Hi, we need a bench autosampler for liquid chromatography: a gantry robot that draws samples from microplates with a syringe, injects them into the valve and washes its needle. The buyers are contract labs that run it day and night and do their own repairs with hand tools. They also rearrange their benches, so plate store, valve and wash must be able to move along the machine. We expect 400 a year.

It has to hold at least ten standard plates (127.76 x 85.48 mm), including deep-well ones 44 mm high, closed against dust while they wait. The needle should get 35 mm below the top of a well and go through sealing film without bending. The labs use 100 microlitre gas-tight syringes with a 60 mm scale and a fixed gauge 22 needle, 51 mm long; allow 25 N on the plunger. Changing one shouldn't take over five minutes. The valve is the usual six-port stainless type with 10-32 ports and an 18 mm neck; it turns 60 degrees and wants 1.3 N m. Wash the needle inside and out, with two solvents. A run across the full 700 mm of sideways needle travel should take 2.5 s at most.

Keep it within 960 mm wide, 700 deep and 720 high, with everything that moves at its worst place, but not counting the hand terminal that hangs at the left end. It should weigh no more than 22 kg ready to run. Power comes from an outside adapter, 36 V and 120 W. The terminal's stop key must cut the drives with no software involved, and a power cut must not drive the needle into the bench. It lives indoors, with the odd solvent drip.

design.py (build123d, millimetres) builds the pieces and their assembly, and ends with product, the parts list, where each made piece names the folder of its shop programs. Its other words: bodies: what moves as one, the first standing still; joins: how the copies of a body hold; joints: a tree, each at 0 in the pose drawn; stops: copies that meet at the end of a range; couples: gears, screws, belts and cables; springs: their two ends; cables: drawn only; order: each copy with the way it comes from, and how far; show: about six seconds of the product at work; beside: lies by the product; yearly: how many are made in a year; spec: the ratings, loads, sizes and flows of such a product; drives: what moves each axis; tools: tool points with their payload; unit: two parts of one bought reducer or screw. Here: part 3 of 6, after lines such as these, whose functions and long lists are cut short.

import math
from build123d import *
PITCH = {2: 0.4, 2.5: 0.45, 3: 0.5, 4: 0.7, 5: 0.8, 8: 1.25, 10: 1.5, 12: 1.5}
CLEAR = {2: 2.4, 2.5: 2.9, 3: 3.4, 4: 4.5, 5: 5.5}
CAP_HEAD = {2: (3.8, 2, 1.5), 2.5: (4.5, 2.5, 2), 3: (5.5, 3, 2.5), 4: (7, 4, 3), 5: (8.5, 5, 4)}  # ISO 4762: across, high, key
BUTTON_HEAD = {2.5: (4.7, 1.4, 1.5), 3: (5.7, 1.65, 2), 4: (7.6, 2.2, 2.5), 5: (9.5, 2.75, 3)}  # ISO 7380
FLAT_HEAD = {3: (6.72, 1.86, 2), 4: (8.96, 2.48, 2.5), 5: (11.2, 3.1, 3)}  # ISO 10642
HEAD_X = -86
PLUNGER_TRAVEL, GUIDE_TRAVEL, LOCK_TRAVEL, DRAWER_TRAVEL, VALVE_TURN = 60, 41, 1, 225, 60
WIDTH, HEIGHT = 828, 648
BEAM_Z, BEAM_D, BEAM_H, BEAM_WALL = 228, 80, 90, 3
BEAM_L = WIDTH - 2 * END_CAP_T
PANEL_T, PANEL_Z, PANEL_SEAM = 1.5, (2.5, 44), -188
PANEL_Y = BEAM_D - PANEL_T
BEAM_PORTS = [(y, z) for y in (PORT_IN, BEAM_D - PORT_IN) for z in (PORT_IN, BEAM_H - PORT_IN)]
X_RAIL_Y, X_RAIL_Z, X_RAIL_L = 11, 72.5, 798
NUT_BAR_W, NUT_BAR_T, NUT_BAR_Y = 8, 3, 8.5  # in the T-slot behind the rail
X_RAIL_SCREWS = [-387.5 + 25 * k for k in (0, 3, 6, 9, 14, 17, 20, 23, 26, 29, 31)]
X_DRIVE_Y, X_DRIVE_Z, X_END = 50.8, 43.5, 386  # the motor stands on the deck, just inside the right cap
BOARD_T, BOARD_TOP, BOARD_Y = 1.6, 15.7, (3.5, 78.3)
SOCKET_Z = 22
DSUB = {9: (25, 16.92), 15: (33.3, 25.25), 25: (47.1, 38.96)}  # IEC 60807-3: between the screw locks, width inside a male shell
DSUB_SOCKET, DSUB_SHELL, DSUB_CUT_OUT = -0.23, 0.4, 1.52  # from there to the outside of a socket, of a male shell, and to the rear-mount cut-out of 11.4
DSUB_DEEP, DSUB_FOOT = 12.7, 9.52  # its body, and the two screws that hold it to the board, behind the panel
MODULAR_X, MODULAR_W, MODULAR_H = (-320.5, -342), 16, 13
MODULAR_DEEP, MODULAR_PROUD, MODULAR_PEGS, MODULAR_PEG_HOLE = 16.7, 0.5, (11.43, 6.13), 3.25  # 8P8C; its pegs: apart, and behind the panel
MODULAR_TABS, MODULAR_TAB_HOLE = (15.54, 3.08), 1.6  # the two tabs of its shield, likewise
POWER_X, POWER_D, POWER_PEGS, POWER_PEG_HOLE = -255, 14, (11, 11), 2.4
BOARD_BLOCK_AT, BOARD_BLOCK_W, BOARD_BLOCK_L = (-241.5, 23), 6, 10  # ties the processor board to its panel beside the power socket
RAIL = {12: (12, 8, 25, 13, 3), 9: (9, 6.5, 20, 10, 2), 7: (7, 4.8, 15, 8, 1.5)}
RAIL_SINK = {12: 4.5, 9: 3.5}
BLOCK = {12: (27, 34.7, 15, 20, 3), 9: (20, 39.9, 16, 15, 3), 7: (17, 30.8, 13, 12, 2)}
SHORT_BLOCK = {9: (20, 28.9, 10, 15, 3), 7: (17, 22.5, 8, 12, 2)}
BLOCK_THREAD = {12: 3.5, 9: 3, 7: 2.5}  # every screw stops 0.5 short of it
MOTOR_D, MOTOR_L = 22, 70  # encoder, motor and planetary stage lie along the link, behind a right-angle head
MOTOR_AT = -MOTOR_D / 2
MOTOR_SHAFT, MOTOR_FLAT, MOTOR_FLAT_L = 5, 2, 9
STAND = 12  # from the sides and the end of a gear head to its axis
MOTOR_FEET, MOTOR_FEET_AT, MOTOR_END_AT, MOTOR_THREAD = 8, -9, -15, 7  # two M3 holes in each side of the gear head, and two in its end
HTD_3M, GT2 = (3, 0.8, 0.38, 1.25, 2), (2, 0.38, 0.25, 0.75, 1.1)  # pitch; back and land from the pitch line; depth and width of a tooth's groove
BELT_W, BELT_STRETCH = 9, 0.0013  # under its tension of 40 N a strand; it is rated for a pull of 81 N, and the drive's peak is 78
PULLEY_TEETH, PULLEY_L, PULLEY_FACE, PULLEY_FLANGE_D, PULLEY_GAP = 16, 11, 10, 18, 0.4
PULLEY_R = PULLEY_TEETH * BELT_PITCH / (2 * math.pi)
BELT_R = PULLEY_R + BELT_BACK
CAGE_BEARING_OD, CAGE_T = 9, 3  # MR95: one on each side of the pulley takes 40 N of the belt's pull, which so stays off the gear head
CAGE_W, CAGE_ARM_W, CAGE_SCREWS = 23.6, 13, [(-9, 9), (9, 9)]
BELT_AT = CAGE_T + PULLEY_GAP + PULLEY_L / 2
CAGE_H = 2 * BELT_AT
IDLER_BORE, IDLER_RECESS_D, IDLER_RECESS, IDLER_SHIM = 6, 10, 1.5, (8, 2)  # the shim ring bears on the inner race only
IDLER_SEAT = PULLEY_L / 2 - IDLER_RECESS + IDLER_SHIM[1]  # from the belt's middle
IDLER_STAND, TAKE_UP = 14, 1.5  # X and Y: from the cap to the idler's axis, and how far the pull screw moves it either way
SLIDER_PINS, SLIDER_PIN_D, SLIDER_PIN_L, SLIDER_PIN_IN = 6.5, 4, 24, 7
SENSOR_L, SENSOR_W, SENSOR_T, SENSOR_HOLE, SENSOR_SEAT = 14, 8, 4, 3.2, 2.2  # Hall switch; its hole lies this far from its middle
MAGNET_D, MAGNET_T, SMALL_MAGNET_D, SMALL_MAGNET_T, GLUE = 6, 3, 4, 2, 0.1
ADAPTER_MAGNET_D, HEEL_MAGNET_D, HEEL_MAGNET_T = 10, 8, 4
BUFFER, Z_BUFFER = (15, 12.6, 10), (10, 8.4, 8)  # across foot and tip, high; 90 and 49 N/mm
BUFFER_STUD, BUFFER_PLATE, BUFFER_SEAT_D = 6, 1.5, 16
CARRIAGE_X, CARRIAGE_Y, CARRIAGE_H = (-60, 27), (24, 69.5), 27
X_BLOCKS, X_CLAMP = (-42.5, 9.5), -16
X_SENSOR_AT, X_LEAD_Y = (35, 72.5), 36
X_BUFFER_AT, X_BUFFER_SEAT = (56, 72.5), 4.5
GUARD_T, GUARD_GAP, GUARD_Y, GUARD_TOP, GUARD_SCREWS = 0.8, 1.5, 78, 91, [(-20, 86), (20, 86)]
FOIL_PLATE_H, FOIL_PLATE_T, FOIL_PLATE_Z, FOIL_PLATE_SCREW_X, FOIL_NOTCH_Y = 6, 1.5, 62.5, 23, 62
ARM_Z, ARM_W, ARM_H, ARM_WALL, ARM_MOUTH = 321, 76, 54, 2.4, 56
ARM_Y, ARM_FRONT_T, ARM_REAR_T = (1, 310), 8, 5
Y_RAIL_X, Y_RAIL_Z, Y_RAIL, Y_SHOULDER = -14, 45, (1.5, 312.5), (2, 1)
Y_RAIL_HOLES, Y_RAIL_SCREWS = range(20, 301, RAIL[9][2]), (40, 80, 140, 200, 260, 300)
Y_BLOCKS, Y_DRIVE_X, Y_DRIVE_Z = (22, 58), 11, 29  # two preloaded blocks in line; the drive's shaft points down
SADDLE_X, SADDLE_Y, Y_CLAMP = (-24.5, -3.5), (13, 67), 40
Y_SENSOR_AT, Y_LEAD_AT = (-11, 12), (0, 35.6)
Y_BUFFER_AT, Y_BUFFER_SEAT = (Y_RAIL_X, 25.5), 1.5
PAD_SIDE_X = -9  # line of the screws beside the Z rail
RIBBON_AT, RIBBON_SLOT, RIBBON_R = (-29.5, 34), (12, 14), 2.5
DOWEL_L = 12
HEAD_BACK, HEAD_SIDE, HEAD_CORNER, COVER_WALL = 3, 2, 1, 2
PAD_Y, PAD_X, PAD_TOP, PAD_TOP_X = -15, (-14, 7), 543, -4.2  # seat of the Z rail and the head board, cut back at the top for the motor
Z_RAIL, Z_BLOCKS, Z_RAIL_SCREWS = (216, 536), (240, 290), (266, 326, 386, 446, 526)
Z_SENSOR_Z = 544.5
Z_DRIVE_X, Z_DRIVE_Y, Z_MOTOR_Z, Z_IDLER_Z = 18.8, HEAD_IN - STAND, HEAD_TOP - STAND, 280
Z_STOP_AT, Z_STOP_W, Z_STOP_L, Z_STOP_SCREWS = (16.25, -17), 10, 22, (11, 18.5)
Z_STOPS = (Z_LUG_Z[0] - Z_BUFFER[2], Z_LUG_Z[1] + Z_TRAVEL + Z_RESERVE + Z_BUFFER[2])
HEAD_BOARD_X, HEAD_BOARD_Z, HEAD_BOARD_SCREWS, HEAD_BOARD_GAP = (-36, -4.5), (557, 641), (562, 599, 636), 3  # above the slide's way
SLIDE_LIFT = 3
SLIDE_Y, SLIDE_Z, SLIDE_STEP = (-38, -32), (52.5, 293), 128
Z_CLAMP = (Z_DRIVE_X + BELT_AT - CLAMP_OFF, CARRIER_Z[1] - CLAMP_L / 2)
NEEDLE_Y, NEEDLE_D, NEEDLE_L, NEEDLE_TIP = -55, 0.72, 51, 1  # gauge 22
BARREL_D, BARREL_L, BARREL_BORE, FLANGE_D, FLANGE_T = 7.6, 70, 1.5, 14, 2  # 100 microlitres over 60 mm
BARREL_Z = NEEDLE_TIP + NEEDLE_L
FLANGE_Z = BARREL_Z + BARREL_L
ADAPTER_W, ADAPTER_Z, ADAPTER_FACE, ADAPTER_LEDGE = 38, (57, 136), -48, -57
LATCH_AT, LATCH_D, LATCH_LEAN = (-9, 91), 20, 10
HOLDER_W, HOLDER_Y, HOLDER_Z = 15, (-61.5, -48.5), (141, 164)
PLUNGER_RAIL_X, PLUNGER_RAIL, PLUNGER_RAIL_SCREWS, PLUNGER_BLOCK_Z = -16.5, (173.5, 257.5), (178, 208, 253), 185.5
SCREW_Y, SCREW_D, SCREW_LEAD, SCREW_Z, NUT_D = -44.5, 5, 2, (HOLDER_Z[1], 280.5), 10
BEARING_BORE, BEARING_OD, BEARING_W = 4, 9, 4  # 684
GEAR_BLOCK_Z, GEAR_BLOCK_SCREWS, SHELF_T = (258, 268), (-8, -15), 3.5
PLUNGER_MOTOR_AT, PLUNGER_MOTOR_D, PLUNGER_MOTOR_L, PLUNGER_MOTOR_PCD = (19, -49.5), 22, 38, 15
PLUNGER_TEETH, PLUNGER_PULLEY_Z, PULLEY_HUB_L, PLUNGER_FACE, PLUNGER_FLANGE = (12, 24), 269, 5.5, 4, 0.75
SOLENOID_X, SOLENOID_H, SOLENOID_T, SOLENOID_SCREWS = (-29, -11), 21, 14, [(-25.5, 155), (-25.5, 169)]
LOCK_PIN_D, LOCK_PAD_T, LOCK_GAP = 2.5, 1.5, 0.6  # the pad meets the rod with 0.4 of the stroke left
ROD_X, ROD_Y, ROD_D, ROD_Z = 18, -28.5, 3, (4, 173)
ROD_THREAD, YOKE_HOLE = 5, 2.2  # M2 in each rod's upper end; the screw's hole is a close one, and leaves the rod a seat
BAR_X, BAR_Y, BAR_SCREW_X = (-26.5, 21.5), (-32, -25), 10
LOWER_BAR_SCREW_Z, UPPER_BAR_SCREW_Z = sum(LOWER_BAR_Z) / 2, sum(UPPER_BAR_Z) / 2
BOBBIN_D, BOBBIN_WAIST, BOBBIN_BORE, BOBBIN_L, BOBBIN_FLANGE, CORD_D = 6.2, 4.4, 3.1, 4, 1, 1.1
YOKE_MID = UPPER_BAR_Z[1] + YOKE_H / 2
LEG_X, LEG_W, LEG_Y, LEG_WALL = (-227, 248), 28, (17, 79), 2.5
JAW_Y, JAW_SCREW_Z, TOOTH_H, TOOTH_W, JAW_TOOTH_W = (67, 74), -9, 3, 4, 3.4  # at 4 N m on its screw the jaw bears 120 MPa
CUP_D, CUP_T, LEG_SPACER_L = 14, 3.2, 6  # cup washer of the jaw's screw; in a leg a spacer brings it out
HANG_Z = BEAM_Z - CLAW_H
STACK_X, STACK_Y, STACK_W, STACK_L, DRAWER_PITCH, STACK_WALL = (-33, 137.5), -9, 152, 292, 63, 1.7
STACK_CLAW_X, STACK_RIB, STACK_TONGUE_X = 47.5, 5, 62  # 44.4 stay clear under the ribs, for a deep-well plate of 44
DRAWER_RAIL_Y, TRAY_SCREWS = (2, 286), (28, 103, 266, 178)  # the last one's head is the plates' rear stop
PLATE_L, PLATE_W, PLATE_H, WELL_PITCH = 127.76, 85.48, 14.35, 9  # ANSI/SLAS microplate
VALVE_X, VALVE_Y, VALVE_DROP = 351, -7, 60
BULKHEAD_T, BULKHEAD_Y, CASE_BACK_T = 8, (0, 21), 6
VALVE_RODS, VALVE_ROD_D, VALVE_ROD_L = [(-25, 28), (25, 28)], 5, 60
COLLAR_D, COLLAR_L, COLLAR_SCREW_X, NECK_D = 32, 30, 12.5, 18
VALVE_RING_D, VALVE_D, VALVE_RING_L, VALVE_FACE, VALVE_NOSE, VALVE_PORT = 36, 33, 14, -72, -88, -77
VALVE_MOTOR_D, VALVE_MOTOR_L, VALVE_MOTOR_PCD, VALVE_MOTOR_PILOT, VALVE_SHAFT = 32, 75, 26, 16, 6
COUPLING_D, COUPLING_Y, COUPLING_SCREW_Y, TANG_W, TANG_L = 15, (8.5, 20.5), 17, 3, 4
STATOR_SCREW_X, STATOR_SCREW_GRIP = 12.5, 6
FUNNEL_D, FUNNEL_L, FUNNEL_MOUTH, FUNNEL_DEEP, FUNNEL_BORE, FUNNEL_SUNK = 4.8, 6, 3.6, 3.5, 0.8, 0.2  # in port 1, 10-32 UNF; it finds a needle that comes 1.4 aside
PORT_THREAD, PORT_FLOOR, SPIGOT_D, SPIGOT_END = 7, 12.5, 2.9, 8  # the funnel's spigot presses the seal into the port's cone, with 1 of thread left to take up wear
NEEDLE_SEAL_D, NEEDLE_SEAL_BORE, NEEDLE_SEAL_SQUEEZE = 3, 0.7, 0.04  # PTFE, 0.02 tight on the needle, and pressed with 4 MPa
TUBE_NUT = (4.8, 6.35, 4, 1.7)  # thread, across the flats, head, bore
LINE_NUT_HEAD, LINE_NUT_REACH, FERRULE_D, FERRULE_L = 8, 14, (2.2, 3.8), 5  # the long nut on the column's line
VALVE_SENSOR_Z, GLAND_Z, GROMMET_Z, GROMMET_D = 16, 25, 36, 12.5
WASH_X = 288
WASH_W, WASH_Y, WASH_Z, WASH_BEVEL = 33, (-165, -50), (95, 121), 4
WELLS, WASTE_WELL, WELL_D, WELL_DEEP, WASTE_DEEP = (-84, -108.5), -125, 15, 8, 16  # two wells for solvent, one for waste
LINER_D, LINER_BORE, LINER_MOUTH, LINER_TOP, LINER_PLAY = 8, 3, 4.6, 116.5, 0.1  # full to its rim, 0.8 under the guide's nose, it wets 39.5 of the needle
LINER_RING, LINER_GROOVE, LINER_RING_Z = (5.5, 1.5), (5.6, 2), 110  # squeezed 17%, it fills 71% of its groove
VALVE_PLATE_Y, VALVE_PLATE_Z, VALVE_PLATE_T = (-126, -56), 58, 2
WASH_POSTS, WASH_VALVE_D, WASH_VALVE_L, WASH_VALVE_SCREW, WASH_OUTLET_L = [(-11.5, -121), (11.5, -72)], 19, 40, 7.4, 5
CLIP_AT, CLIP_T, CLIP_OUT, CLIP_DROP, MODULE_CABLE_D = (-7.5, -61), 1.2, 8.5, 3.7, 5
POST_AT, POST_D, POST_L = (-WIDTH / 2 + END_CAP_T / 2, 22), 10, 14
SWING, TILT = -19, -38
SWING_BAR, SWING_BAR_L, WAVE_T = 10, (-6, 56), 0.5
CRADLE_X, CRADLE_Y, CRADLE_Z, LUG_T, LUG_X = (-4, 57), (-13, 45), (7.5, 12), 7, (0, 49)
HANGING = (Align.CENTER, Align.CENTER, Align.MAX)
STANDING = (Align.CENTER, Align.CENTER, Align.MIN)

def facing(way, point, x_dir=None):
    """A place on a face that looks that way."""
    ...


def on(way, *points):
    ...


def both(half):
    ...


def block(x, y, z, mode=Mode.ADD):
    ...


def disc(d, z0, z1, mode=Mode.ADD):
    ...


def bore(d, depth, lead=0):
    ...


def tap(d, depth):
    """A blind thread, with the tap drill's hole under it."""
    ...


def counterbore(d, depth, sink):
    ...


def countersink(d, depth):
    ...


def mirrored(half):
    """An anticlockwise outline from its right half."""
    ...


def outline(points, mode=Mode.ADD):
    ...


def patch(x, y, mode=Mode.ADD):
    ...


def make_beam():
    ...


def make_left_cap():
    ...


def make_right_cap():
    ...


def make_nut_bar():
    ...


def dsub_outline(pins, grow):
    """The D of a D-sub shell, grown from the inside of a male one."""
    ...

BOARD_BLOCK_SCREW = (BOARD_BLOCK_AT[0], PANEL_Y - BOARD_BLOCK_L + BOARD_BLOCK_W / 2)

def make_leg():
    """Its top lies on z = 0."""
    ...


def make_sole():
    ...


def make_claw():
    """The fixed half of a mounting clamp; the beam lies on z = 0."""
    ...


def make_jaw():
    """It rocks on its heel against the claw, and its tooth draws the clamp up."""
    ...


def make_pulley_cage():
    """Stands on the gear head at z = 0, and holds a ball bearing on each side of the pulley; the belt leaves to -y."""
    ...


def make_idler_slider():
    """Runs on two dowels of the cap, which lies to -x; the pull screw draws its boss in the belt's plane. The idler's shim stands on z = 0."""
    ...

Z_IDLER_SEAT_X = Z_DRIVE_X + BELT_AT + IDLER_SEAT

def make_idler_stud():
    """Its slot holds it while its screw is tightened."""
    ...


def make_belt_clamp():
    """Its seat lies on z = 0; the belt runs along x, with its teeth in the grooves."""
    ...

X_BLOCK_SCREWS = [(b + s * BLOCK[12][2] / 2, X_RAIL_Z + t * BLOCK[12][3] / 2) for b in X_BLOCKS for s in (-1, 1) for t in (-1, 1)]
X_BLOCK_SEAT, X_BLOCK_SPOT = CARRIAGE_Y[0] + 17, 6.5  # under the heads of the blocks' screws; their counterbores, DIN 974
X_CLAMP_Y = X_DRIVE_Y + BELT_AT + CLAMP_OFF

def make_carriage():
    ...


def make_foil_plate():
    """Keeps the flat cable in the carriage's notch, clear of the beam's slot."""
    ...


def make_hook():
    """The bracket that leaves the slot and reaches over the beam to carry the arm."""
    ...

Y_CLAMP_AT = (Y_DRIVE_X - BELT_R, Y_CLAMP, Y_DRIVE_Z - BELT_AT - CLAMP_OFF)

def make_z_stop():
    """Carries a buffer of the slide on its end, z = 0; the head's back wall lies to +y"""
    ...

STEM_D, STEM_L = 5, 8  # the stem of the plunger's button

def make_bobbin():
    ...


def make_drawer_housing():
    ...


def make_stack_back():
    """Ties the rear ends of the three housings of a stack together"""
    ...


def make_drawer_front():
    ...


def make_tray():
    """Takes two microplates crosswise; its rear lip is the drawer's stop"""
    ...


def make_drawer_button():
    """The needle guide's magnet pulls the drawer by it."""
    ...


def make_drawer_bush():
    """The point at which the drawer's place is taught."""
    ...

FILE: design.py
LINER_L, LINER_THREAD, LINER_EDGE = LINER_TOP - VALVE_PLATE_Z, WASH_OUTLET_L + 1.5, 0.4


def make_wash_liner():
    """Screws on a valve's outlet and seals on its face, z = 0; fresh solvent rises in it along the needle."""
    (root, width), ring = LINER_GROOVE, LINER_RING_Z - VALVE_PLATE_Z
    with BuildPart() as liner:
        disc(LINER_D, 0, LINER_L)
        chamfer(liner.edges().filter_by(GeomType.CIRCLE).sort_by(Axis.Z)[-1], LINER_EDGE)
        disc(LINER_D, ring - width / 2, ring + width / 2, Mode.SUBTRACT)
        disc(root, ring - width / 2, ring + width / 2)
        with on("+Z", (0, 0, LINER_L)):
            bore(LINER_BORE, LINER_L, (LINER_MOUTH - LINER_BORE) / 2)
        with on("-Z", (0, 0, 0)):
            tap(5, LINER_THREAD)
    return liner.part


def make_wash_plate():
    """Carries the two solenoid valves."""
    with BuildPart() as plate:
        with BuildSketch():
            with Locations((0, sum(VALVE_PLATE_Y) / 2)):
                RectangleRounded(WASH_W, VALVE_PLATE_Y[1] - VALVE_PLATE_Y[0], 2)
            with Locations(*WASH_POSTS, *WASH_VALVE_SCREWS, CLIP_AT):
                Circle(CLEAR[3] / 2, mode=Mode.SUBTRACT)
            with Locations(*[(0, y) for y in WELLS]):
                Circle(LINER_D / 2 + 0.25, mode=Mode.SUBTRACT)
        extrude(amount=VALVE_PLATE_T)
    return plate.part


WASH_VALVE_SCREWS = [(0, y + s) for y in WELLS for s in both(WASH_VALVE_SCREW)]


# ======== terminal bracket ========
def make_swing_bar():
    """Swings about z under the beam's left end."""
    with BuildPart() as bar:
        block(SWING_BAR_L, both(SWING_BAR / 2), (-SWING_BAR, 0))
        with on("+Z", (0, 0, 0)):
            bore(CLEAR[5], SWING_BAR)
        with on("+X", (SWING_BAR_L[1], 0, -SWING_BAR / 2)):
            tap(4, 10.2)
        with on("-Y", (SWING_BAR_L[1] - 18, -SWING_BAR / 2, -SWING_BAR / 2)):  # takes a cable clip
            bore(2.5, SWING_BAR)
    return bar.part

def make_cradle():
    """The terminal hangs on it; it tilts about x on the swing bar's end."""
    with BuildPart() as cradle:
        block(CRADLE_X, CRADLE_Y, CRADLE_Z)
        for x in LUG_X:
            block((x, x + LUG_T), both(SWING_BAR / 2), (-SWING_BAR / 2 - 1, CRADLE_Z[0]))
        with on("-X", (LUG_X[0], 0, 0)):
            bore(CLEAR[4], LUG_T)
        with on("+X", (LUG_X[1] + LUG_T, 0, 0)):
            bore(5, LUG_T)
        with on("-Z", *[(x, CRADLE_Y[1] - 8, CRADLE_Z[0]) for x in (CRADLE_X[0] + 8, CRADLE_X[1] - 8)]):
            bore(CLEAR[4], CRADLE_Z[1] - CRADLE_Z[0])
    return cradle.part


# ======== bought pieces ========
def hex_socket(key, top, depth):
    with BuildSketch(Plane.XY.offset(top)) as socket:
        RegularPolygon(key / 2, 6, major_radius=False)
    extrude(socket.sketch, amount=-depth, mode=Mode.SUBTRACT)


def shank(d, top, length):
    disc(d, top, 0.6 * PITCH[d] - length)
    with Locations((0, 0, -length)):
        Cone(d / 2 - 0.6 * PITCH[d], d / 2, 0.6 * PITCH[d], align=STANDING)


def make_screw(standard, d, length):
    with BuildPart() as screw:
        shank(d, 0, length)
        if standard == "ISO4762":
            across, high, key = CAP_HEAD[d]
            disc(across, 0, high)
            hex_socket(key, high, 0.55 * high)
        elif standard == "ISO7380":
            across, high, key = BUTTON_HEAD[d]
            with BuildSketch(Plane.XZ):
                with BuildLine():
                    Polyline((0.25 * across, high), (0, high), (0, 0), (across / 2, 0), (across / 2, 0.15 * high))
                    ThreePointArc((across / 2, 0.15 * high), (0.39 * across, 0.68 * high), (0.25 * across, high))
                make_face()
            revolve(axis=Axis.Z)
            hex_socket(key, high, 0.7 * high)
        elif standard == "ISO10642":
            across, high, key = FLAT_HEAD[d]
            Cone(d / 2, across / 2, high, align=HANGING)
            hex_socket(key, 0, 0.65 * high)
        else:
            hex_socket(d / 2, 0, 0.4 * length)
    return screw.part


def make_round(d, length, hole=0):
    """Dowels, magnets, ground rods, spacers and rings, standing on z = 0."""
    with BuildPart() as part:
        disc(d, 0, length)
        if hole:
            disc(hole, 0, length, Mode.SUBTRACT)
        else:
            chamfer(part.edges().filter_by(GeomType.CIRCLE), 0.2)
    return part.part


def make_guide_rod():
    length = ROD_Z[1] - ROD_Z[0]
    with BuildPart() as rod:
        add(make_round(ROD_D, length))
        with on("+Z", (0, 0, length)):
            bore(2, ROD_THREAD)
    return rod.part


def make_cage_ring(inner):
    pitch, ball = (MOTOR_SHAFT + CAGE_BEARING_OD) / 4, 0.6
    with BuildPart() as ring:
        disc(2 * pitch - 0.1 if inner else CAGE_BEARING_OD, 0, CAGE_T)
        disc(MOTOR_SHAFT if inner else 2 * pitch + 0.1, 0, CAGE_T, Mode.SUBTRACT)
        with Locations((0, 0, CAGE_T / 2)):
            Torus(pitch, ball if inner else ball + 0.05, mode=Mode.ADD if inner else Mode.SUBTRACT)
    return ring.part


def make_o_ring(inside, cord):
    with BuildPart() as ring:
        Torus((inside + cord) / 2, cord / 2)
    return ring.part


def make_hexagon(across, length, hole=0, stud=0):
    """Screw locks and pillars, standing on z = 0."""
    with BuildPart() as part:
        with BuildSketch():
            RegularPolygon(across / 2, 6, major_radius=False)
        extrude(amount=length)
        if stud:
            shank(3, 0, stud)
        with on("+Z", (0, 0, length)):
            bore(3, hole)
    return part.part


def make_thin_nut(d):
    across, high = {3: (5.5, 1.5), 4: (7, 2)}[d]
    with BuildPart() as nut:
        with BuildSketch():
            RegularPolygon(across / 2, 6, major_radius=False)
            Circle(d / 2, mode=Mode.SUBTRACT)
        extrude(amount=high)
    return nut.part


def make_knurled_screw(d, length, across, high):
    with BuildPart() as screw:
        with BuildSketch():
            outline([((across / 2 - 0.3 * (k % 2)) * math.cos(k * math.pi / 24), (across / 2 - 0.3 * (k % 2)) * math.sin(k * math.pi / 24)) for k in range(48)])
        extrude(amount=high - 0.6)
        disc(across - 1.5, high - 0.6, high)
        shank(d, 0, length)
    return screw.part


def rail_section(size, play):
    w, h = RAIL[size][0] / 2 + play, RAIL[size][1]
    with BuildSketch() as section:
        outline(mirrored([(w, -play), (w, 0.45 * h), (w - 0.1 * h, 0.62 * h), (w, 0.8 * h), (w, h + play)]))
    return section.sketch


def rail_holes(size, length):
    count = int((length - 10) // RAIL[size][2]) + 1
    return [(k - (count - 1) / 2) * RAIL[size][2] for k in range(count)]


def from_middle(places, ends):
    return [place - sum(ends) / 2 for place in places]


X_RAIL, Z_RAIL_L = both(X_RAIL_L / 2), Z_RAIL[1] - Z_RAIL[0]
# name: size, ends, holes from the middle, block
GUIDES = {"X": (12, X_RAIL, rail_holes(12, X_RAIL_L), BLOCK[12]), "Y": (9, Y_RAIL, from_middle(Y_RAIL_HOLES, Y_RAIL), SHORT_BLOCK[9]), "Z": (9, Z_RAIL, rail_holes(9, Z_RAIL_L), BLOCK[9]),
          "Plunger": (7, PLUNGER_RAIL, from_middle(PLUNGER_RAIL_SCREWS, PLUNGER_RAIL), SHORT_BLOCK[7]), "Drawer": (7, DRAWER_RAIL_Y, from_middle(TRAY_SCREWS, DRAWER_RAIL_Y), BLOCK[7])}


def make_rail(name):
    """It runs along x, with its underside on z = 0."""
    size, (start, end), holes, _ = GUIDES[name]
    with BuildPart() as rail:
        extrude(Plane.YZ * rail_section(size, 0), amount=(end - start) / 2, both=True)
        if size in RAIL_SINK:
            with on("+Z", *[(x, 0, RAIL[size][1]) for x in holes]):
                counterbore(3, RAIL[size][1], RAIL_SINK[size])
        else:
            with on("-Z", *[(x, 0, 0) for x in holes]):
                bore(3, RAIL[size][1])
    return rail.part


def block_holes(sizes):
    return [(s * sizes[2] / 2, t * sizes[3] / 2) for s in (-1, 1) for t in (-1, 1)]


def make_rail_block(name):
    size, _, _, sizes = GUIDES[name]
    (width, length, _, _, thread), (_, _, _, top, gap) = sizes, RAIL[size]
    with BuildPart() as runner:
        block(both(length / 2 - 5), both(width / 2), (gap, top))
        block(both(length / 2), both(width / 2 - 0.3), (gap, top - 0.4))  # end caps
        extrude(Plane.YZ * rail_section(size, 0.08), amount=length / 2, both=True, mode=Mode.SUBTRACT)
        with on("+Z", *[(x, y, top) for x, y in block_holes(sizes)]):
            bore(thread, BLOCK_THREAD[size])
    return runner.part


SOCKET_UP = 2.75  # middle of a motor's side socket, from its rear end


def motor_can(d, length, end_socket=False):
    """Gearhead, can and encoder with its keyed socket, under z = 0."""
    disc(d, 0, -0.33 * length)
    disc(d - 0.8, 0, 6 - length)
    disc(d - 7, 0, -length)
    if end_socket:
        block(both(2), both(3.7), (-length, 4 - length), Mode.SUBTRACT)
    else:
        block((0, d / 2 - 1), both(4.5), (-length, 2 * SOCKET_UP - length))
        block((d / 2 - 4, d / 2), both(3.7), [SOCKET_UP - length + s for s in both(1.95)], Mode.SUBTRACT)


SERVO_HOLES = [*[facing(way, (x, y, MOTOR_FEET_AT)) for way, x in zip(("-X", "+X"), both(STAND)) for y in both(MOTOR_FEET)], *[facing("+Y", (x, STAND, MOTOR_END_AT)) for x in both(MOTOR_FEET)]]


def make_servo():
    """The output turns about z; the can lies along -y, and its socket looks along the link."""
    with BuildPart() as servo:
        block(both(STAND), both(STAND), (-MOTOR_D, 0))
        with Locations(facing("+Y", (0, -STAND, MOTOR_AT), "-X")):
            motor_can(MOTOR_D - 0.2, MOTOR_L, end_socket=True)
        bore(MOTOR_SHAFT + 0.1, 6)
        bore(CAGE_BEARING_OD + 1, 0.3)
        with Locations(*SERVO_HOLES):
            bore(3, MOTOR_THREAD)
        with Locations(*CAGE_SCREWS):
            bore(2.5, 6)
    return servo.part


def make_motor(d, length, pilot, shaft, screws, thread):
    """Its face lies on z = 0."""
    with BuildPart() as motor:
        motor_can(d, length)
        disc(pilot - 0.04, 0, 2)
        disc(shaft + 0.1, -6, 2, Mode.SUBTRACT)
        with on("+Z", *[(x, y, 0) for x, y in screws]):
            bore(thread, 6)
    return motor.part


def make_shaft(d, length, flat, span=None):
    with BuildPart() as shaft:
        disc(d, -6, length)
        chamfer(shaft.edges().filter_by(GeomType.CIRCLE).sort_by(Axis.Z)[-1], 0.3)
        block((flat, d), both(d), span or (5, length), Mode.SUBTRACT)
    return shaft.part


def tooth_r(teeth, form):
    return teeth * form[0] / (2 * math.pi)


def toothed(teeth, form, z0, z1):
    _, _, land, deep, width = form
    r = tooth_r(teeth, form) - land
    with BuildSketch(Plane.XY.offset(z0)) as rim:
        Circle(r)
        with PolarLocations(r - deep + width / 2, teeth):
            Circle(width / 2, mode=Mode.SUBTRACT)
    extrude(rim.sketch, amount=z1 - z0)


def make_pulley(idler=False):
    """Flanged, without a hub, its middle on z = 0. The pulley's set screw lies in a tooth's groove; the idler has its own ball bearings."""
    with BuildPart() as pulley:
        toothed(PULLEY_TEETH, HTD_3M, *both(PULLEY_FACE / 2))
        for side in (-1, 1):
            disc(PULLEY_FLANGE_D, side * PULLEY_FACE / 2, side * PULLEY_L / 2)
            if idler:
                disc(IDLER_RECESS_D, side * (PULLEY_L / 2 - IDLER_RECESS), side * PULLEY_L / 2, Mode.SUBTRACT)
        disc(IDLER_BORE + 0.02 if idler else MOTOR_SHAFT, *both(PULLEY_L / 2), Mode.SUBTRACT)
        if not idler:
            with on("+X", (PULLEY_R, 0, 0)):
                bore(3, PULLEY_R)
    return pulley.part


def make_plunger_pulley(teeth, hole, hub, flanged):
    """Its hub stands on z = 0."""
    top = PULLEY_HUB_L + PLUNGER_FACE + 2 * PLUNGER_FLANGE
    with BuildPart() as pulley:
        disc(hub, 0, PULLEY_HUB_L)
        toothed(teeth, GT2, PULLEY_HUB_L, top)
        for z in (PULLEY_HUB_L, top - PLUNGER_FLANGE) if flanged else ():
            disc(hub + 1, z, z + PLUNGER_FLANGE)
        with on("+X", (hub / 2, 0, PULLEY_HUB_L / 2)):
            bore(2, hub / 2)
        disc(hole, 0, top, Mode.SUBTRACT)
    return pulley.part


def make_belt(span, teeth=(PULLEY_TEETH, PULLEY_TEETH), width=BELT_W, form=HTD_3M):
    """Round two pulleys, at the origin and span along x."""
    def loop(grow):
        r1, r2 = (tooth_r(n, form) + grow for n in teeth)
        a = math.asin((r1 - r2) / span)
        p1, p2 = (r1 * math.sin(a), r1 * math.cos(a)), (span + r2 * math.sin(a), r2 * math.cos(a))
        with BuildSketch() as side:
            with BuildLine():
                Line(p1, p2)
                ThreePointArc(p2, (span + r2, 0), (p2[0], -p2[1]))
                Line((p2[0], -p2[1]), (p1[0], -p1[1]))
                ThreePointArc((p1[0], -p1[1]), (-r1, 0), p1)
            make_face()
        return side.sketch

    _, back, land, *_ = form
    with BuildPart() as belt:
        extrude(loop(back), amount=width / 2, both=True)
        extrude(loop(-land), amount=width / 2, both=True, mode=Mode.SUBTRACT)
    return belt.part


def make_sensor():
    with BuildPart() as sensor:
        block(both(SENSOR_L / 2), both(SENSOR_W / 2), (0, SENSOR_T))
        with on("+Z", (SENSOR_HOLE, 0, SENSOR_T)):
            counterbore(3, SENSOR_T, SENSOR_T - SENSOR_SEAT)
    return sensor.part


def make_buffer(foot, tip, high):
    """Tapered rubber, standing on z = 0 round its steel plate."""
    with BuildPart() as buffer:
        Cone(foot / 2, tip / 2, high, align=STANDING)
        fillet(buffer.edges().group_by(Axis.Z)[-1], 0.06 * foot)
        disc(foot - 2, 0, BUFFER_PLATE, Mode.SUBTRACT)
    return buffer.part


def make_buffer_stud(foot):
    with BuildPart() as stud:
        disc(foot - 2, 0, BUFFER_PLATE)
        shank(4, 0, BUFFER_STUD)
    return stud.part


def make_cup_washer():
    with BuildPart() as washer:
        disc(CUP_D, -CUP_T, 0)
        chamfer(washer.edges().filter_by(GeomType.CIRCLE).sort_by(Axis.Z)[-1], 1)
        countersink(5, CUP_T)
    return washer.part


def make_slot_liner():
    with BuildPart() as liner:
        with BuildSketch():
            RectangleRounded(RIBBON_SLOT[0] - GLUE, RIBBON_SLOT[1] - GLUE, RIBBON_R)
            RectangleRounded(RIBBON_SLOT[0] - 1.6, RIBBON_SLOT[1] - 1.6, RIBBON_R - 0.8, mode=Mode.SUBTRACT)
        extrude(amount=ARM_FRONT_T - SENSOR_T + HEAD_BACK)
    return liner.part


def dsub_contacts(pins):
    return [((k - (n - 1) / 2) * 2.77, y) for n, y in ((pins // 2 + 1, 1.42), (pins // 2, -1.42)) for k in range(n)]


def make_dsub(pins, male=False):
    """Body and contacts of an angled D-sub; its flange lies on z = 0 and its feet on the board."""
    locks, rise = DSUB[pins][0], SOCKET_Z - BOARD_TOP
    with BuildPart() as socket:
        block(both(locks / 2 + 2.9), both(rise), (-DSUB_DEEP, 0))
        extrude(dsub_outline(pins, 0 if male else DSUB_SOCKET - DSUB_SHELL), amount=0.3 if male else 6)
        with Locations(*dsub_contacts(pins)):
            disc(1, 0.3, 5.5 if male else 6, Mode.ADD if male else Mode.SUBTRACT)
        with on("+Z", *[(x, 0, 0) for x in both(locks / 2)]):
            bore(3, 6)
        with on("-Y", *[(x, -rise, -DSUB_FOOT) for x in both(locks / 2)]):
            bore(3, 6)
    return socket.part


def make_dsub_shell(pins, male=False):
    outside = DSUB_SHELL if male else DSUB_SOCKET
    with BuildPart() as shell:
        extrude(dsub_outline(pins, outside), amount=5.9)
        extrude(dsub_outline(pins, outside - DSUB_SHELL), amount=5.9, mode=Mode.SUBTRACT)
    return shell.part


LOCK_L, PLUG_H, PLUG_L = 5, 15, 42


def make_plug():
    """Hooded 15-pin plug."""
    start, half = PANEL_T + LOCK_L, DSUB[15][0] / 2
    with BuildPart() as plug:
        with BuildSketch(Plane.XZ):
            outline(mirrored([(half + 3.5, start), (half + 3.5, start + 12), (half - 4, start + 12), (7, PLUG_L - 9), (7, PLUG_L)]))
        extrude(amount=PLUG_H / 2, both=True)
        extrude(Plane.XY.offset(start) * dsub_outline(15, DSUB_SHELL), amount=-5.9)
        extrude(Plane.XY * dsub_outline(15, 0), amount=6.1, mode=Mode.SUBTRACT)
        with Locations(*dsub_contacts(15)):  # the socket's contacts grip the pins
            disc(1.02, PANEL_T + 1, 6.1)
        with Locations(*[(x, 0) for x in both(half)]):  # locking screws
            disc(6, start + 12, start + 22)
    return plug.part


def board_pegs(pattern, hole, y):
    """Two pegs under a socket whose foot lies at y."""
    with on("-Y", *[(x, y, -pattern[1]) for x in both(pattern[0] / 2)]):
        disc(hole - 0.1, 0, BOARD_T + 1.4)


def make_modular_jack():
    front = PANEL_T + MODULAR_PROUD
    with BuildPart() as jack:
        block(both(MODULAR_W / 2), (0, MODULAR_H), (-MODULAR_DEEP, front))
        for half, low in ((5.9, 4.3), (3.1, 2.7), (2, 1.3)):  # the plug's room, and the steps of its latch
            block(both(half), (low, 11.3), (-12, front), Mode.SUBTRACT)
        board_pegs(MODULAR_PEGS, MODULAR_PEG_HOLE, 0)
        with Locations(*[(x, 0, -MODULAR_TABS[1]) for x in both(MODULAR_TABS[0] / 2)]):
            Box(0.3, BOARD_T + 1.4, 1.2, align=(Align.CENTER, Align.MAX, Align.CENTER))
    return jack.part


def make_power_socket():
    rise = SOCKET_Z - BOARD_TOP
    with BuildPart() as socket:
        block(both(POWER_D / 2 + 1), both(rise), (-14, 0))
        disc(POWER_D, 0, PANEL_T + 1)
        with BuildSketch(Plane.XY.offset(PANEL_T + 1)):
            Circle(5.8)
            Circle(4.8, mode=Mode.SUBTRACT)
            patch(both(1.1), (-5.3, -3.4))  # key
            with GridLocations(4.2, 3.6, 2, 2):
                Circle(0.8)
        extrude(amount=-8, mode=Mode.SUBTRACT)
        board_pegs(POWER_PEGS, POWER_PEG_HOLE, -rise)
    return socket.part


BOARD_BLOCK_HOLES = [Pos(0, 0, 0), facing("-Y", (0, BOARD_TOP - BOARD_BLOCK_AT[1], BOARD_BLOCK_SCREW[1] - PANEL_Y))]


def make_board_block():
    """Placed as the sockets are, with a thread for the panel and one for the board."""
    with BuildPart() as corner:
        block(both(BOARD_BLOCK_W / 2), (BOARD_TOP - BOARD_BLOCK_AT[1], BOARD_BLOCK_W / 2), (-BOARD_BLOCK_L, 0))
        with Locations(*BOARD_BLOCK_HOLES):
            bore(3, 5.5)
    return corner.part


JOURNAL_Z = GEAR_BLOCK_Z[1] - 2 * BEARING_W


def make_lead_screw():
    with BuildPart() as screw:
        disc(SCREW_D, SCREW_Z[0], JOURNAL_Z)
        disc(BEARING_BORE, JOURNAL_Z, SCREW_Z[1])
        block((1.6, 3), both(3), (PLUNGER_PULLEY_Z, SCREW_Z[1]), Mode.SUBTRACT)
    return screw.part


def make_barrel():
    with BuildPart() as barrel:
        disc(BARREL_D, BARREL_Z, FLANGE_Z)
        disc(BARREL_BORE, FLANGE_Z - PLUNGER_TRAVEL - 5, FLANGE_Z, Mode.SUBTRACT)
        disc(NEEDLE_D, BARREL_Z, FLANGE_Z, Mode.SUBTRACT)
    return barrel.part


def make_flange():
    with BuildPart() as flange:
        disc(FLANGE_D - 0.4, FLANGE_Z, FLANGE_Z + FLANGE_T)
        disc(BARREL_D - 0.4, FLANGE_Z, FLANGE_Z + 11)
        disc(BARREL_BORE + 0.1, FLANGE_Z, FLANGE_Z + 11, Mode.SUBTRACT)
    return flange.part


def make_plunger():
    low = HOLDER_Z[0]
    with BuildPart() as plunger:
        disc(BARREL_BORE - 0.06, FLANGE_Z - PLUNGER_TRAVEL - 5, low)
        disc(11, low - 5, low)
        disc(STEM_D, low, low + STEM_L)
    return plunger.part


def make_solenoid():
    (left, right), rear = SOLENOID_X, SLIDE_Y[0]
    with BuildPart() as coil:
        block(SOLENOID_X, (rear - SOLENOID_T, rear), [UPPER_BAR_SCREW_Z + s for s in both(SOLENOID_H / 2)])
        block((left + 1.2, right - 1.2), (rear - SOLENOID_T, rear - SOLENOID_T + 0.8), [UPPER_BAR_SCREW_Z + s for s in both(SOLENOID_H / 2 - 1.2)], Mode.SUBTRACT)
        with on("+Y", (-ROD_X, rear, UPPER_BAR_SCREW_Z)):
            bore(2.6, SOLENOID_T)
        with on("+Y", *[(x, rear, z) for x, z in SOLENOID_SCREWS]):
            bore(3, 5)
    return coil.part


def make_cord():
    r = BOBBIN_WAIST / 2 + CORD_D / 2
    with BuildPart() as cord:
        with BuildSketch():
            SlotCenterToCenter(YOKE_MID - LOWER_BAR_SCREW_Z, 2 * r + CORD_D)
            SlotCenterToCenter(YOKE_MID - LOWER_BAR_SCREW_Z, 2 * r - CORD_D, mode=Mode.SUBTRACT)
        extrude(amount=CORD_D / 2, both=True)
    return cord.part


SEAL_D, SEAL_T, SEAL_PCD, PASSAGE_D = 14, 3, 5, 0.6
STATOR_SCREWS, STATOR_THREAD = [(x, 0) for x in both(STATOR_SCREW_X)], 8
NEEDLE_PORT, SEAL_CONE = facing("+Y", (0, VALVE_D / 2, -VALVE_PORT), "+X"), (NEEDLE_SEAL_D - FUNNEL_BORE) / 2


def make_valve_body():
    """The valve's pieces have their axis on z, which points forward from the case's face."""
    with BuildPart() as body:
        disc(NECK_D, 2 - BULKHEAD_T, COLLAR_L)
        disc(VALVE_RING_D, COLLAR_L, COLLAR_L + VALVE_RING_L)
        disc(VALVE_D, COLLAR_L, -VALVE_FACE)
        disc(VALVE_SHAFT + 0.1, -BULKHEAD_T, -VALVE_FACE, Mode.SUBTRACT)
        disc(SEAL_D + 0.2, -VALVE_FACE - SEAL_T - 6, -VALVE_FACE, Mode.SUBTRACT)
        with on("+Z", *[(x, y, -VALVE_FACE) for x, y in STATOR_SCREWS]):
            bore(3, STATOR_THREAD)
    return body.part


def valve_port(k):
    """Port k + 1 of the six, on the stator's cone; port 1 takes the needle from above instead."""
    return Rot(0, 0, -60 * k) * Pos(0, 11.5, -VALVE_NOSE - 5) * Rot(-40, 0, 0)


def make_valve_stator():
    face, nose = -VALVE_FACE, -VALVE_NOSE
    with BuildPart() as stator:
        with BuildSketch(Plane.XZ):
            outline([(0, face), (VALVE_D / 2, face), (VALVE_D / 2, face + 6.8), (5.5, nose), (0, nose)])
        revolve(axis=Axis.Z)
        with Locations(NEEDLE_PORT):
            bore(FUNNEL_D, PORT_THREAD)
            bore(NEEDLE_SEAL_D, PORT_FLOOR - SEAL_CONE)
            with Locations((0, 0, -PORT_FLOOR)):
                Cone(FUNNEL_BORE / 2, NEEDLE_SEAL_D / 2, SEAL_CONE, align=STANDING, mode=Mode.SUBTRACT)
            bore(FUNNEL_BORE, VALVE_D / 2 - SEAL_PCD / 2 + 0.4)
        with on("+Z", *[(x, y, nose) for x, y in STATOR_SCREWS]):
            counterbore(3, nose - face, nose - face - STATOR_SCREW_GRIP)
        with PolarLocations(SEAL_PCD / 2, 6, 90):
            disc(PASSAGE_D, face, -VALVE_PORT + 0.4, Mode.SUBTRACT)
        for k in range(1, 6):
            inner, outer = (Rot(0, 0, -60 * k) * Pos(0, SEAL_PCD / 2, -VALVE_PORT - 1)).position, (valve_port(k) * Pos(0, 0, -4)).position
            with Locations(Plane(inner, z_dir=outer - inner)):
                disc(PASSAGE_D + 0.1, -0.1, (outer - inner).length, Mode.SUBTRACT)
        with Locations(*[valve_port(k) for k in range(1, 6)]):  # 10-32 UNF ports for 1/16 inch tube
            disc(4.8, -5, 1, Mode.SUBTRACT)
    return stator.part


def make_needle_funnel():
    """Screws into port 1 by its slot, until its spigot presses the seal; the port's mouth lies on z = 0."""
    top, hole = -FUNNEL_SUNK, FUNNEL_BORE / 2
    with BuildPart() as funnel:
        with BuildSketch(Plane.XZ):
            outline([(hole, -SPIGOT_END), (SPIGOT_D / 2, -SPIGOT_END), (SPIGOT_D / 2, -FUNNEL_L), (FUNNEL_D / 2, -FUNNEL_L), (FUNNEL_D / 2, top), (FUNNEL_MOUTH / 2, top), (hole, top - FUNNEL_DEEP)])
        revolve(axis=Axis.Z)
        block(both(FUNNEL_D), both(0.25), (top - 0.8, top), Mode.SUBTRACT)
    return funnel.part


def make_needle_seal():
    """A ferrule, placed as the funnel is; the port's cone closes its nose on the needle."""
    top = NEEDLE_SEAL_SQUEEZE - SPIGOT_END
    with BuildPart() as seal:
        disc(NEEDLE_SEAL_D, SEAL_CONE - PORT_FLOOR, top)
        with Locations((0, 0, -PORT_FLOOR)):
            Cone(FUNNEL_BORE / 2, NEEDLE_SEAL_D / 2, SEAL_CONE, align=STANDING)
        with Locations((0, 0, top)):
            bore(NEEDLE_SEAL_BORE, PORT_FLOOR, 0.15)
    return seal.part


def make_valve_shaft():
    back = -VALVE_FACE - SEAL_T
    with BuildPart() as shaft:
        disc(VALVE_SHAFT, -COUPLING_Y[0] - TANG_L + 0.5, back)
        disc(SEAL_D, back - 6, back)
        for side in (-1, 1):
            block((side * TANG_W / 2, side * VALVE_SHAFT), both(VALVE_SHAFT), (-COUPLING_Y[1], 1 - COUPLING_Y[0]), Mode.SUBTRACT)
    return shaft.part


def make_rotor_seal():
    """Its three grooves join ports 1-6, 2-3 and 4-5, and after 60 degrees 1-2, 3-4 and 5-6."""
    with BuildPart() as seal:
        disc(SEAL_D, -VALVE_FACE - SEAL_T, -VALVE_FACE)
        with BuildSketch(Plane.XY.offset(-VALVE_FACE)):
            for start in (90, 210, 330):
                with BuildLine(mode=Mode.PRIVATE) as groove:
                    CenterArc((0, 0), SEAL_PCD / 2, start, VALVE_TURN)
                SlotArc(groove.edge(), PASSAGE_D + 0.1)
        extrude(amount=-PASSAGE_D, mode=Mode.SUBTRACT)
    return seal.part


def make_fitting(thread, across, length, hole, reach=4.8):
    """A tube nut or fitting that seats at z = 0."""
    with BuildPart() as fitting:
        disc(thread, -reach, 0)
        with BuildSketch():
            RegularPolygon(across / 2, 6, major_radius=False)
        extrude(amount=length)
        disc(hole, -reach, length, Mode.SUBTRACT)
    return fitting.part


def make_line_nut():
    """A long tube nut with its ferrule; its head stands on z = 0."""
    thread, across, _, hole = TUBE_NUT
    with BuildPart() as nut:
        add(make_fitting(thread, across, LINE_NUT_HEAD, hole, LINE_NUT_REACH))
        with Locations((0, 0, -LINE_NUT_REACH)):
            Cone(*[d / 2 for d in FERRULE_D], FERRULE_L, align=HANGING)
            bore(hole, FERRULE_L)
    return nut.part


def make_loop_tag():
    with BuildPart() as tag:
        block(both(4), (-20, 0), both(0.3))
        with on("+X", (0, 0, 0)):
            disc(2.6, -4, 4)
            disc(1.7, -4, 4, Mode.SUBTRACT)
    return tag.part


def make_cable_clip():
    """Its tab hangs under z = 0, and the cable runs along y."""
    with BuildPart() as clip:
        block((-CLIP_OUT, 4), both(4), (-CLIP_T, 0))
        with on("+Y", (-CLIP_OUT, 0, -CLIP_DROP)):
            disc(2 * CLIP_DROP + 0.2, -4, 4)
            disc(MODULE_CABLE_D, -4, 4, Mode.SUBTRACT)
        disc(CLEAR[3], -CLIP_T, 0, Mode.SUBTRACT)
    return clip.part


def make_gland():
    with BuildPart() as gland:
        disc(12, -CASE_BACK_T - 1, 0)
        with BuildSketch():
            RegularPolygon(7.5, 6, major_radius=False)
        extrude(amount=5)
        disc(14, 5, 18)
        disc(5.2, -CASE_BACK_T - 1, 18, Mode.SUBTRACT)
    return gland.part


WASH_HEAD_L = 12


def make_wash_valve_head():
    """Its threaded outlet points up through the plate, its inlet to -x."""
    with BuildPart() as head:
        disc(WASH_VALVE_D, -WASH_HEAD_L, 0)
        disc(5, 0, WASH_OUTLET_L)
        with on("-X", (0, 0, -7)):
            disc(4, 0, WASH_VALVE_D / 2 + 5)
            disc(1.6, 0, WASH_VALVE_D, Mode.SUBTRACT)
        disc(1.6, -7.8, WASH_OUTLET_L, Mode.SUBTRACT)
        with on("+Z", *[(0, y, 0) for y in both(WASH_VALVE_SCREW)]):
            bore(3, 5)
    return head.part


def make_microplate():
    with BuildPart() as plate:
        block(both(PLATE_L / 2), both(PLATE_W / 2), (0, 2.4))
        block(both(PLATE_L / 2 - 2), both(PLATE_W / 2 - 2), (0, PLATE_H))
        block(both(PLATE_L / 2 - 3), both(PLATE_W / 2 - 3), (0, 2.4), Mode.SUBTRACT)
        with Locations((0, 0, PLATE_H)):
            with GridLocations(WELL_PITCH, WELL_PITCH, 12, 8):
                bore(6.9, 10.9)
    return plate.part


# ======== where the pieces stand ========
BEAM = Pos(0, 0, BEAM_Z)
CARRIAGE = Pos(HEAD_X, 0, BEAM_Z)
ARM = Pos(HEAD_X, 0, ARM_Z)
HEAD = Pos(HEAD_X, 0, 0)
SLIDE = HEAD * Pos(0, 0, SLIDE_LIFT)
LEGS = [Pos(x, 0, 0) for x in LEG_X]
STACKS = [Pos(x, STACK_Y, HANG_Z - 3 * DRAWER_PITCH) for x in STACK_X]
LEVELS = [stack * Pos(0, 0, k * DRAWER_PITCH) for stack in STACKS for k in range(3)]
VALVE = Pos(VALVE_X, VALVE_Y, HANG_Z - VALVE_DROP)
VALVE_AXIS = VALVE * facing("-Y", (0, 0, 0), "+X")
VALVE_MOTOR = VALVE * facing("-Y", (0, BULKHEAD_Y[1] + BULKHEAD_T, 0), "+X")
COUPLING = VALVE * facing("-Y", (0, COUPLING_Y[1], 0), "+X")
WASH = Pos(WASH_X, 0, 0)
CLAMPS = [Pos(x, 0, BEAM_Z) for x in (*LEG_X, *[s + c for s in STACK_X for c in both(STACK_CLAW_X)], WASH_X, VALVE_X)]
SWING_AT = Pos(*POST_AT, BEAM_Z - POST_L) * Rot(0, 0, SWING)
CRADLE = SWING_AT * Pos(SWING_BAR_L[1], 0, -SWING_BAR / 2) * Rot(TILT, 0, 0)
MOTORS = [BEAM * facing("+Y", (X_END, X_DRIVE_Y, X_DRIVE_Z), "+Z"), ARM * facing("-Z", (Y_DRIVE_X, ARM_Y[1] - STAND, Y_DRIVE_Z), "-X"), HEAD * facing("+X", (Z_DRIVE_X, Z_DRIVE_Y, Z_MOTOR_Z), "+Y")]
SHAFTS = [place * Rot(0, 0, -90) for place in MOTORS]  # flat and set screw look out between the belt's strands
IDLERS = [BEAM * facing("+Y", (IDLER_STAND - BEAM_L / 2, X_DRIVE_Y, X_DRIVE_Z), "+X"), ARM * facing("-Z", (Y_DRIVE_X, ARM_Y[0] + IDLER_STAND, Y_DRIVE_Z), "+Y"),
          HEAD * facing("+X", (Z_DRIVE_X, Z_DRIVE_Y, Z_IDLER_Z), "+Z")]
IDLER_SEATS = [*[place * Pos(0, 0, BELT_AT - IDLER_SEAT) for place in IDLERS[:2]], HEAD * facing("-X", (Z_IDLER_SEAT_X, Z_DRIVE_Y, Z_IDLER_Z), "+Z")]
SPANS = [(m.position - i.position).length for m, i in zip(MOTORS, IDLERS)]
BELT_CLAMPS = [CARRIAGE * facing("+Z", (X_CLAMP, X_CLAMP_Y, X_DRIVE_Z + BELT_R), "-X"), ARM * facing("-X", Y_CLAMP_AT, "-Y"), HEAD * facing("-Y", (Z_CLAMP[0], Z_DRIVE_Y - BELT_R, Z_CLAMP[1]), "-Z")]

SENSORS = [BEAM * facing("-X", (BEAM_L / 2 + SENSOR_T, *X_SENSOR_AT), "-Y"), ARM * facing("+Y", (Y_SENSOR_AT[0], ARM_Y[0], Y_SENSOR_AT[1]), "+X"),
           HEAD * facing("-Y", (PAD_SIDE_X, PAD_Y, Z_SENSOR_Z), "+Z"), VALVE * facing("-Y", (0, BULKHEAD_Y[1], VALVE_SENSOR_Z), "+Z"),
           SLIDE * facing("+Y", (-BAR_SCREW_X, BAR_Y[1], UPPER_BAR_SCREW_Z + SENSOR_HOLE), "-Z")]
BUFFERS = [*[BEAM * facing(way, (x, *X_BUFFER_AT)) for way, x in zip(("+X", "-X"), both(BEAM_L / 2 + X_BUFFER_SEAT))],
           *[ARM * facing(way, (Y_BUFFER_AT[0], y, Y_BUFFER_AT[1])) for way, y in (("-Y", SADDLE_Y[0] + Y_BUFFER_SEAT), ("+Y", SADDLE_Y[1] - Y_BUFFER_SEAT))]]
Z_BUFFERS = [HEAD * Pos(*Z_STOP_AT, Z_STOPS[0]), HEAD * facing("-Z", (*Z_STOP_AT, Z_STOPS[1]), "-X")]
JAW_SEATS = [place * facing("+Y", (0, JAW_Y[1], JAW_SCREW_Z)) for place in CLAMPS]
CUPS = [seat * Pos(0, 0, CUP_T + (LEG_SPACER_L if k < len(LEGS) else 0)) for k, seat in enumerate(JAW_SEATS)]
PLUNGER_MOTOR = SLIDE * Pos(*PLUNGER_MOTOR_AT, GEAR_BLOCK_Z[1] - SHELF_T)
LEAD_SCREW = SLIDE * Pos(0, SCREW_Y, 0)
SYRINGE = SLIDE * Pos(0, NEEDLE_Y, 0)
SMALL_PULLEY, LARGE_PULLEY = PLUNGER_MOTOR * Pos(0, 0, PLUNGER_PULLEY_Z - GEAR_BLOCK_Z[1] + SHELF_T), LEAD_SCREW * Pos(0, 0, PLUNGER_PULLEY_Z)
PLUNGER_SPAN = math.dist(PLUNGER_MOTOR_AT, (0, SCREW_Y))
PLUNGER_BELT = LARGE_PULLEY * Pos(0, 0, PULLEY_HUB_L + PLUNGER_FLANGE + PLUNGER_FACE / 2) * Rot(0, 0, math.degrees(math.atan2(PLUNGER_MOTOR_AT[1] - SCREW_Y, PLUNGER_MOTOR_AT[0])))
LATCH = SLIDE * facing("-Y", (LATCH_AT[0], ADAPTER_FACE, LATCH_AT[1]), "+X") * Rot(0, 0, LATCH_LEAN)
LOCK = SLIDE * facing("-Y", (-ROD_X, ROD_Y - ROD_D / 2 - LOCK_GAP, UPPER_BAR_SCREW_Z))
HEAD_BOARD = HEAD * facing("-Y", (PAD_SIDE_X, PAD_Y - HEAD_BOARD_GAP, HEAD_BOARD_Z[0]), "+X")
LOOSE_PLUG = Pos(-36, 64, HANG_Z + PLUG_H / 2) * Rot(0, 0, 10) * facing("+Y", (0, 0, 0), "-X")
LOOSE_NUT = Location(Plane((420, -66.5, TUBE_NUT[1] / 2), x_dir=(0.87, -0.5, 0), z_dir=(0.5, 0.87, 0)))  # on the free end of the column's line
LONG_CLAMPS, SHORT_CLAMPS = (1, 2, 7), (3, 4, 5, 6, 8)  # legs and wash hanger have the deeper threads
WORK_DRAWER = 5  # the top drawer of the right stack holds the plates
PILLAR_L = WASH_Z[0] - VALVE_PLATE_Z - VALVE_PLATE_T


def panel_place(x, z=SOCKET_Z):
    return BEAM * facing("+Y", (x, PANEL_Y, z), "-X")


# Screws by their use: standard, thread, length. Set screws, and those of hook, latch, yoke, swing bar and idler studs, go in with thread locker.
SCREWS = {
    "Cap screw": ("ISO4762", 4, 20), "X rail screw": ("ISO4762", 3, 10), "Carriage screw": ("ISO4762", 3, 20), "Hook screw": ("ISO4762", 5, 30), "Guard screw": ("ISO7380", 3, 8),
    "Panel screw": ("ISO7380", 3, 6), "Sole screw": ("ISO4762", 4, 16), "Claw screw": ("ISO4762", 4, 16), "Long claw screw": ("ISO4762", 4, 20),
    "Jaw screw": ("ISO10642", 5, 20), "Long jaw screw": ("ISO10642", 5, 25), "Board screw": ("ISO7380", 3, 6), "Foil plate screw": ("ISO7380", 2.5, 6),
    "Pulley screw": ("ISO4026", 3, 4), "Cage screw": ("ISO4762", 2.5, 8), "Stud screw": ("ISO10642", 3, 16), "Z stud screw": ("ISO10642", 3, 10), "Belt screw": ("ISO4762", 2.5, 10), "Sensor screw": ("ISO7380", 3, 6),
    "X motor screw": ("ISO4762", 3, 8), "Y motor screw": ("ISO10642", 3, 10), "Z motor screw": ("ISO10642", 3, 8), "Z idler screw": ("ISO7380", 3, 8),
    "Pull screw": ("ISO4762", 3, 10), "Z stop screw": ("ISO10642", 3, 8),
    "Rail screw": ("ISO4762", 3, 8), "Saddle screw": ("ISO4762", 3, 35), "Front cap screw": ("ISO4762", 4, 12), "Rear cap screw": ("ISO7380", 4, 12), "Head screw": ("ISO4762", 4, 10),
    "Head board screw": ("ISO7380", 3, 8), "Cover screw": ("ISO10642", 4, 12), "Head cap screw": ("ISO10642", 3, 10), "Pane screw": ("ISO7380", 3, 6),
    "Carrier screw": ("ISO4762", 3, 6), "Slide screw": ("ISO10642", 4, 12), "Gear block screw": ("ISO7380", 3, 10), "Solenoid screw": ("ISO10642", 3, 10), "Bar screw": ("ISO10642", 3, 12),
    "Guide sensor screw": ("ISO7380", 3, 14), "Plunger motor screw": ("ISO4762", 2, 8), "Small pulley screw": ("ISO4026", 2, 3), "Stem screw": ("ISO4026", 3, 5), "Nut screw": ("ISO4026", 2.5, 5), "Latch screw": ("ISO4762", 3, 20),
    "Plunger rail screw": ("ISO10642", 3, 10), "Plunger block screw": ("ISO4762", 2, 8), "Bushing screw": ("ISO10642", 3, 8),
    "Bobbin screw": ("ISO7380", 3, 10), "Yoke screw": ("ISO4762", 2, 6),
    "Stack screw": ("ISO7380", 4, 6), "Stack back screw": ("ISO7380", 4, 10), "Drawer block screw": ("ISO4762", 2, 4), "Tray screw": ("ISO7380", 3, 6), "Plate stop": ("ISO4762", 3, 6), "Front screw": ("ISO7380", 3, 6),
    "Case top screw": ("ISO10642", 3, 12), "Case side screw": ("ISO10642", 3, 8), "Tie screw": ("ISO10642", 3, 25), "Valve motor screw": ("ISO10642", 3, 12), "Collar screw": ("ISO4762", 2.5, 10),
    "Neck screw": ("ISO4026", 4, 6), "Coupling screw": ("ISO4026", 4, 5), "Stator screw": ("ISO4762", 3, 12),
    "Hanger screw": ("ISO10642", 4, 16), "Wash plate screw": ("ISO7380", 3, 6), "Clip screw": ("ISO7380", 3, 5), "Swing screw": ("ISO4762", 5, 35), "Tilt screw": ("ISO4762", 4, 16), "Lug screw": ("ISO7380", 5, 6),
}

if __name__ == "__main__":
    screw_sizes = {size: make_screw(*size) for size in set(SCREWS.values())}
    screw = {name: screw_sizes[size] for name, size in SCREWS.items()}
    leg, sole, claw, jaw, housing, stack_back, drawer_front, tray = make_leg(), make_sole(), make_claw(), make_jaw(), make_drawer_housing(), make_stack_back(), make_drawer_front(), make_tray()
    pulley_cage, idler_slider, idler_stud, belt_clamp, z_stop, bobbin = make_pulley_cage(), make_idler_slider(), make_idler_stud(), make_belt_clamp(), make_z_stop(), make_bobbin()
    drawer_button, drawer_bush, wash_liner = make_drawer_button(), make_drawer_bush(), make_wash_liner()
    motor, motor_shaft = make_servo(), make_shaft(MOTOR_SHAFT, CAGE_H, MOTOR_FLAT, [BELT_AT + s for s in both(MOTOR_FLAT_L / 2)])
    pulley, idler, idler_shim, slider_pin = make_pulley(), make_pulley(idler=True), make_round(*IDLER_SHIM, IDLER_BORE + 0.1), make_round(SLIDER_PIN_D, SLIDER_PIN_L)
    cage_inner, cage_outer = make_cage_ring(inner=True), make_cage_ring(inner=False)
    buffer, buffer_stud, z_buffer, z_buffer_stud = make_buffer(*BUFFER), make_buffer_stud(BUFFER[0]), make_buffer(*Z_BUFFER), make_buffer_stud(Z_BUFFER[0])
    cup_washer, leg_spacer, liner_ring = make_cup_washer(), make_round(10, LEG_SPACER_L, 5.3), make_o_ring(*LINER_RING)
    x_block, y_block, z_block, drawer_block, drawer_rail = make_rail_block("X"), make_rail_block("Y"), make_rail_block("Z"), make_rail_block("Drawer"), make_rail("Drawer")
    sensor, magnet, small_magnet = make_sensor(), make_round(MAGNET_D, MAGNET_T), make_round(SMALL_MAGNET_D, SMALL_MAGNET_T)
    adapter_magnet, heel_magnet = make_round(ADAPTER_MAGNET_D, MAGNET_T), make_round(HEEL_MAGNET_D, HEEL_MAGNET_T)
    dowel, guide_rod, valve_rod = make_round(3, DOWEL_L), make_guide_rod(), make_round(VALVE_ROD_D, VALVE_ROD_L)
    inner_ring, outer_ring = make_round(5.6, BEARING_W, BEARING_BORE), make_round(BEARING_OD, BEARING_W, 5.7)
    shim, board_spacer, tie_spacer = make_round(7, GUARD_GAP, 3.2), make_round(6, HEAD_BOARD_GAP, 3.2), make_round(6, BULKHEAD_Y[1] - BULKHEAD_T, 3.2)
    socket_15, shell_15, modular_jack, plug, screw_lock = make_dsub(15), make_dsub_shell(15), make_modular_jack(), make_plug(), make_hexagon(4.8, LOCK_L, 4, 6)
    pillar, tube_nut, wash_knob = make_hexagon(5.5, PILLAR_L, 7, 6), make_fitting(*TUBE_NUT), make_knurled_screw(4, 10, 15, 5)
    wash_head, wash_coil, microplate = make_wash_valve_head(), make_round(WASH_VALVE_D, WASH_VALVE_L - WASH_HEAD_L), make_microplate()
    assembly = Compound(children=[
        BEAM * make_beam(),  # Beam-1
        BEAM * Pos(-BEAM_L / 2, 0, 0) * make_left_cap(),  # Left cap-1
        BEAM * Pos(BEAM_L / 2, 0, 0) * make_right_cap(),  # Right cap-1
        *[BEAM * facing(way, (x, y, z)) * screw["Cap screw"] for way, x in zip(("-X", "+X"), both(WIDTH / 2 - 4)) for y, z in BEAM_PORTS],  # Cap screw
        BEAM * facing("+Y", (0, NUT_BAR_Y, X_RAIL_Z), "+X") * make_nut_bar(),  # Nut bar-1
        BEAM * facing("+Y", (0, X_RAIL_Y, X_RAIL_Z), "+X") * make_rail("X"),  # X rail-1
        *[BEAM * facing("+Y", (x, X_RAIL_Y + RAIL[12][1] - RAIL_SINK[12], X_RAIL_Z)) * screw["X rail screw"] for x in X_RAIL_SCREWS],  # X rail screw
        *[CARRIAGE * facing("+Y", (x, X_RAIL_Y, X_RAIL_Z), "+X") * x_block for x in X_BLOCKS],  # X block
        CARRIAGE * make_carriage(),  # Carriage-1
        *[CARRIAGE * facing("+Y", (x, X_BLOCK_SEAT, z)) * screw["Carriage screw"] for x, z in X_BLOCK_SCREWS],  # Carriage screw
        CARRIAGE * facing("+Y", (0, CARRIAGE_Y[1], FOIL_PLATE_Z), "+X") * make_foil_plate(),  # Foil plate-1
        *[CARRIAGE * facing("+Y", (x, CARRIAGE_Y[1] + FOIL_PLATE_T, FOIL_PLATE_Z)) * screw["Foil plate screw"] for x in both(FOIL_PLATE_SCREW_X)],  # Foil plate screw
        CARRIAGE * make_hook(),  # Hook-1
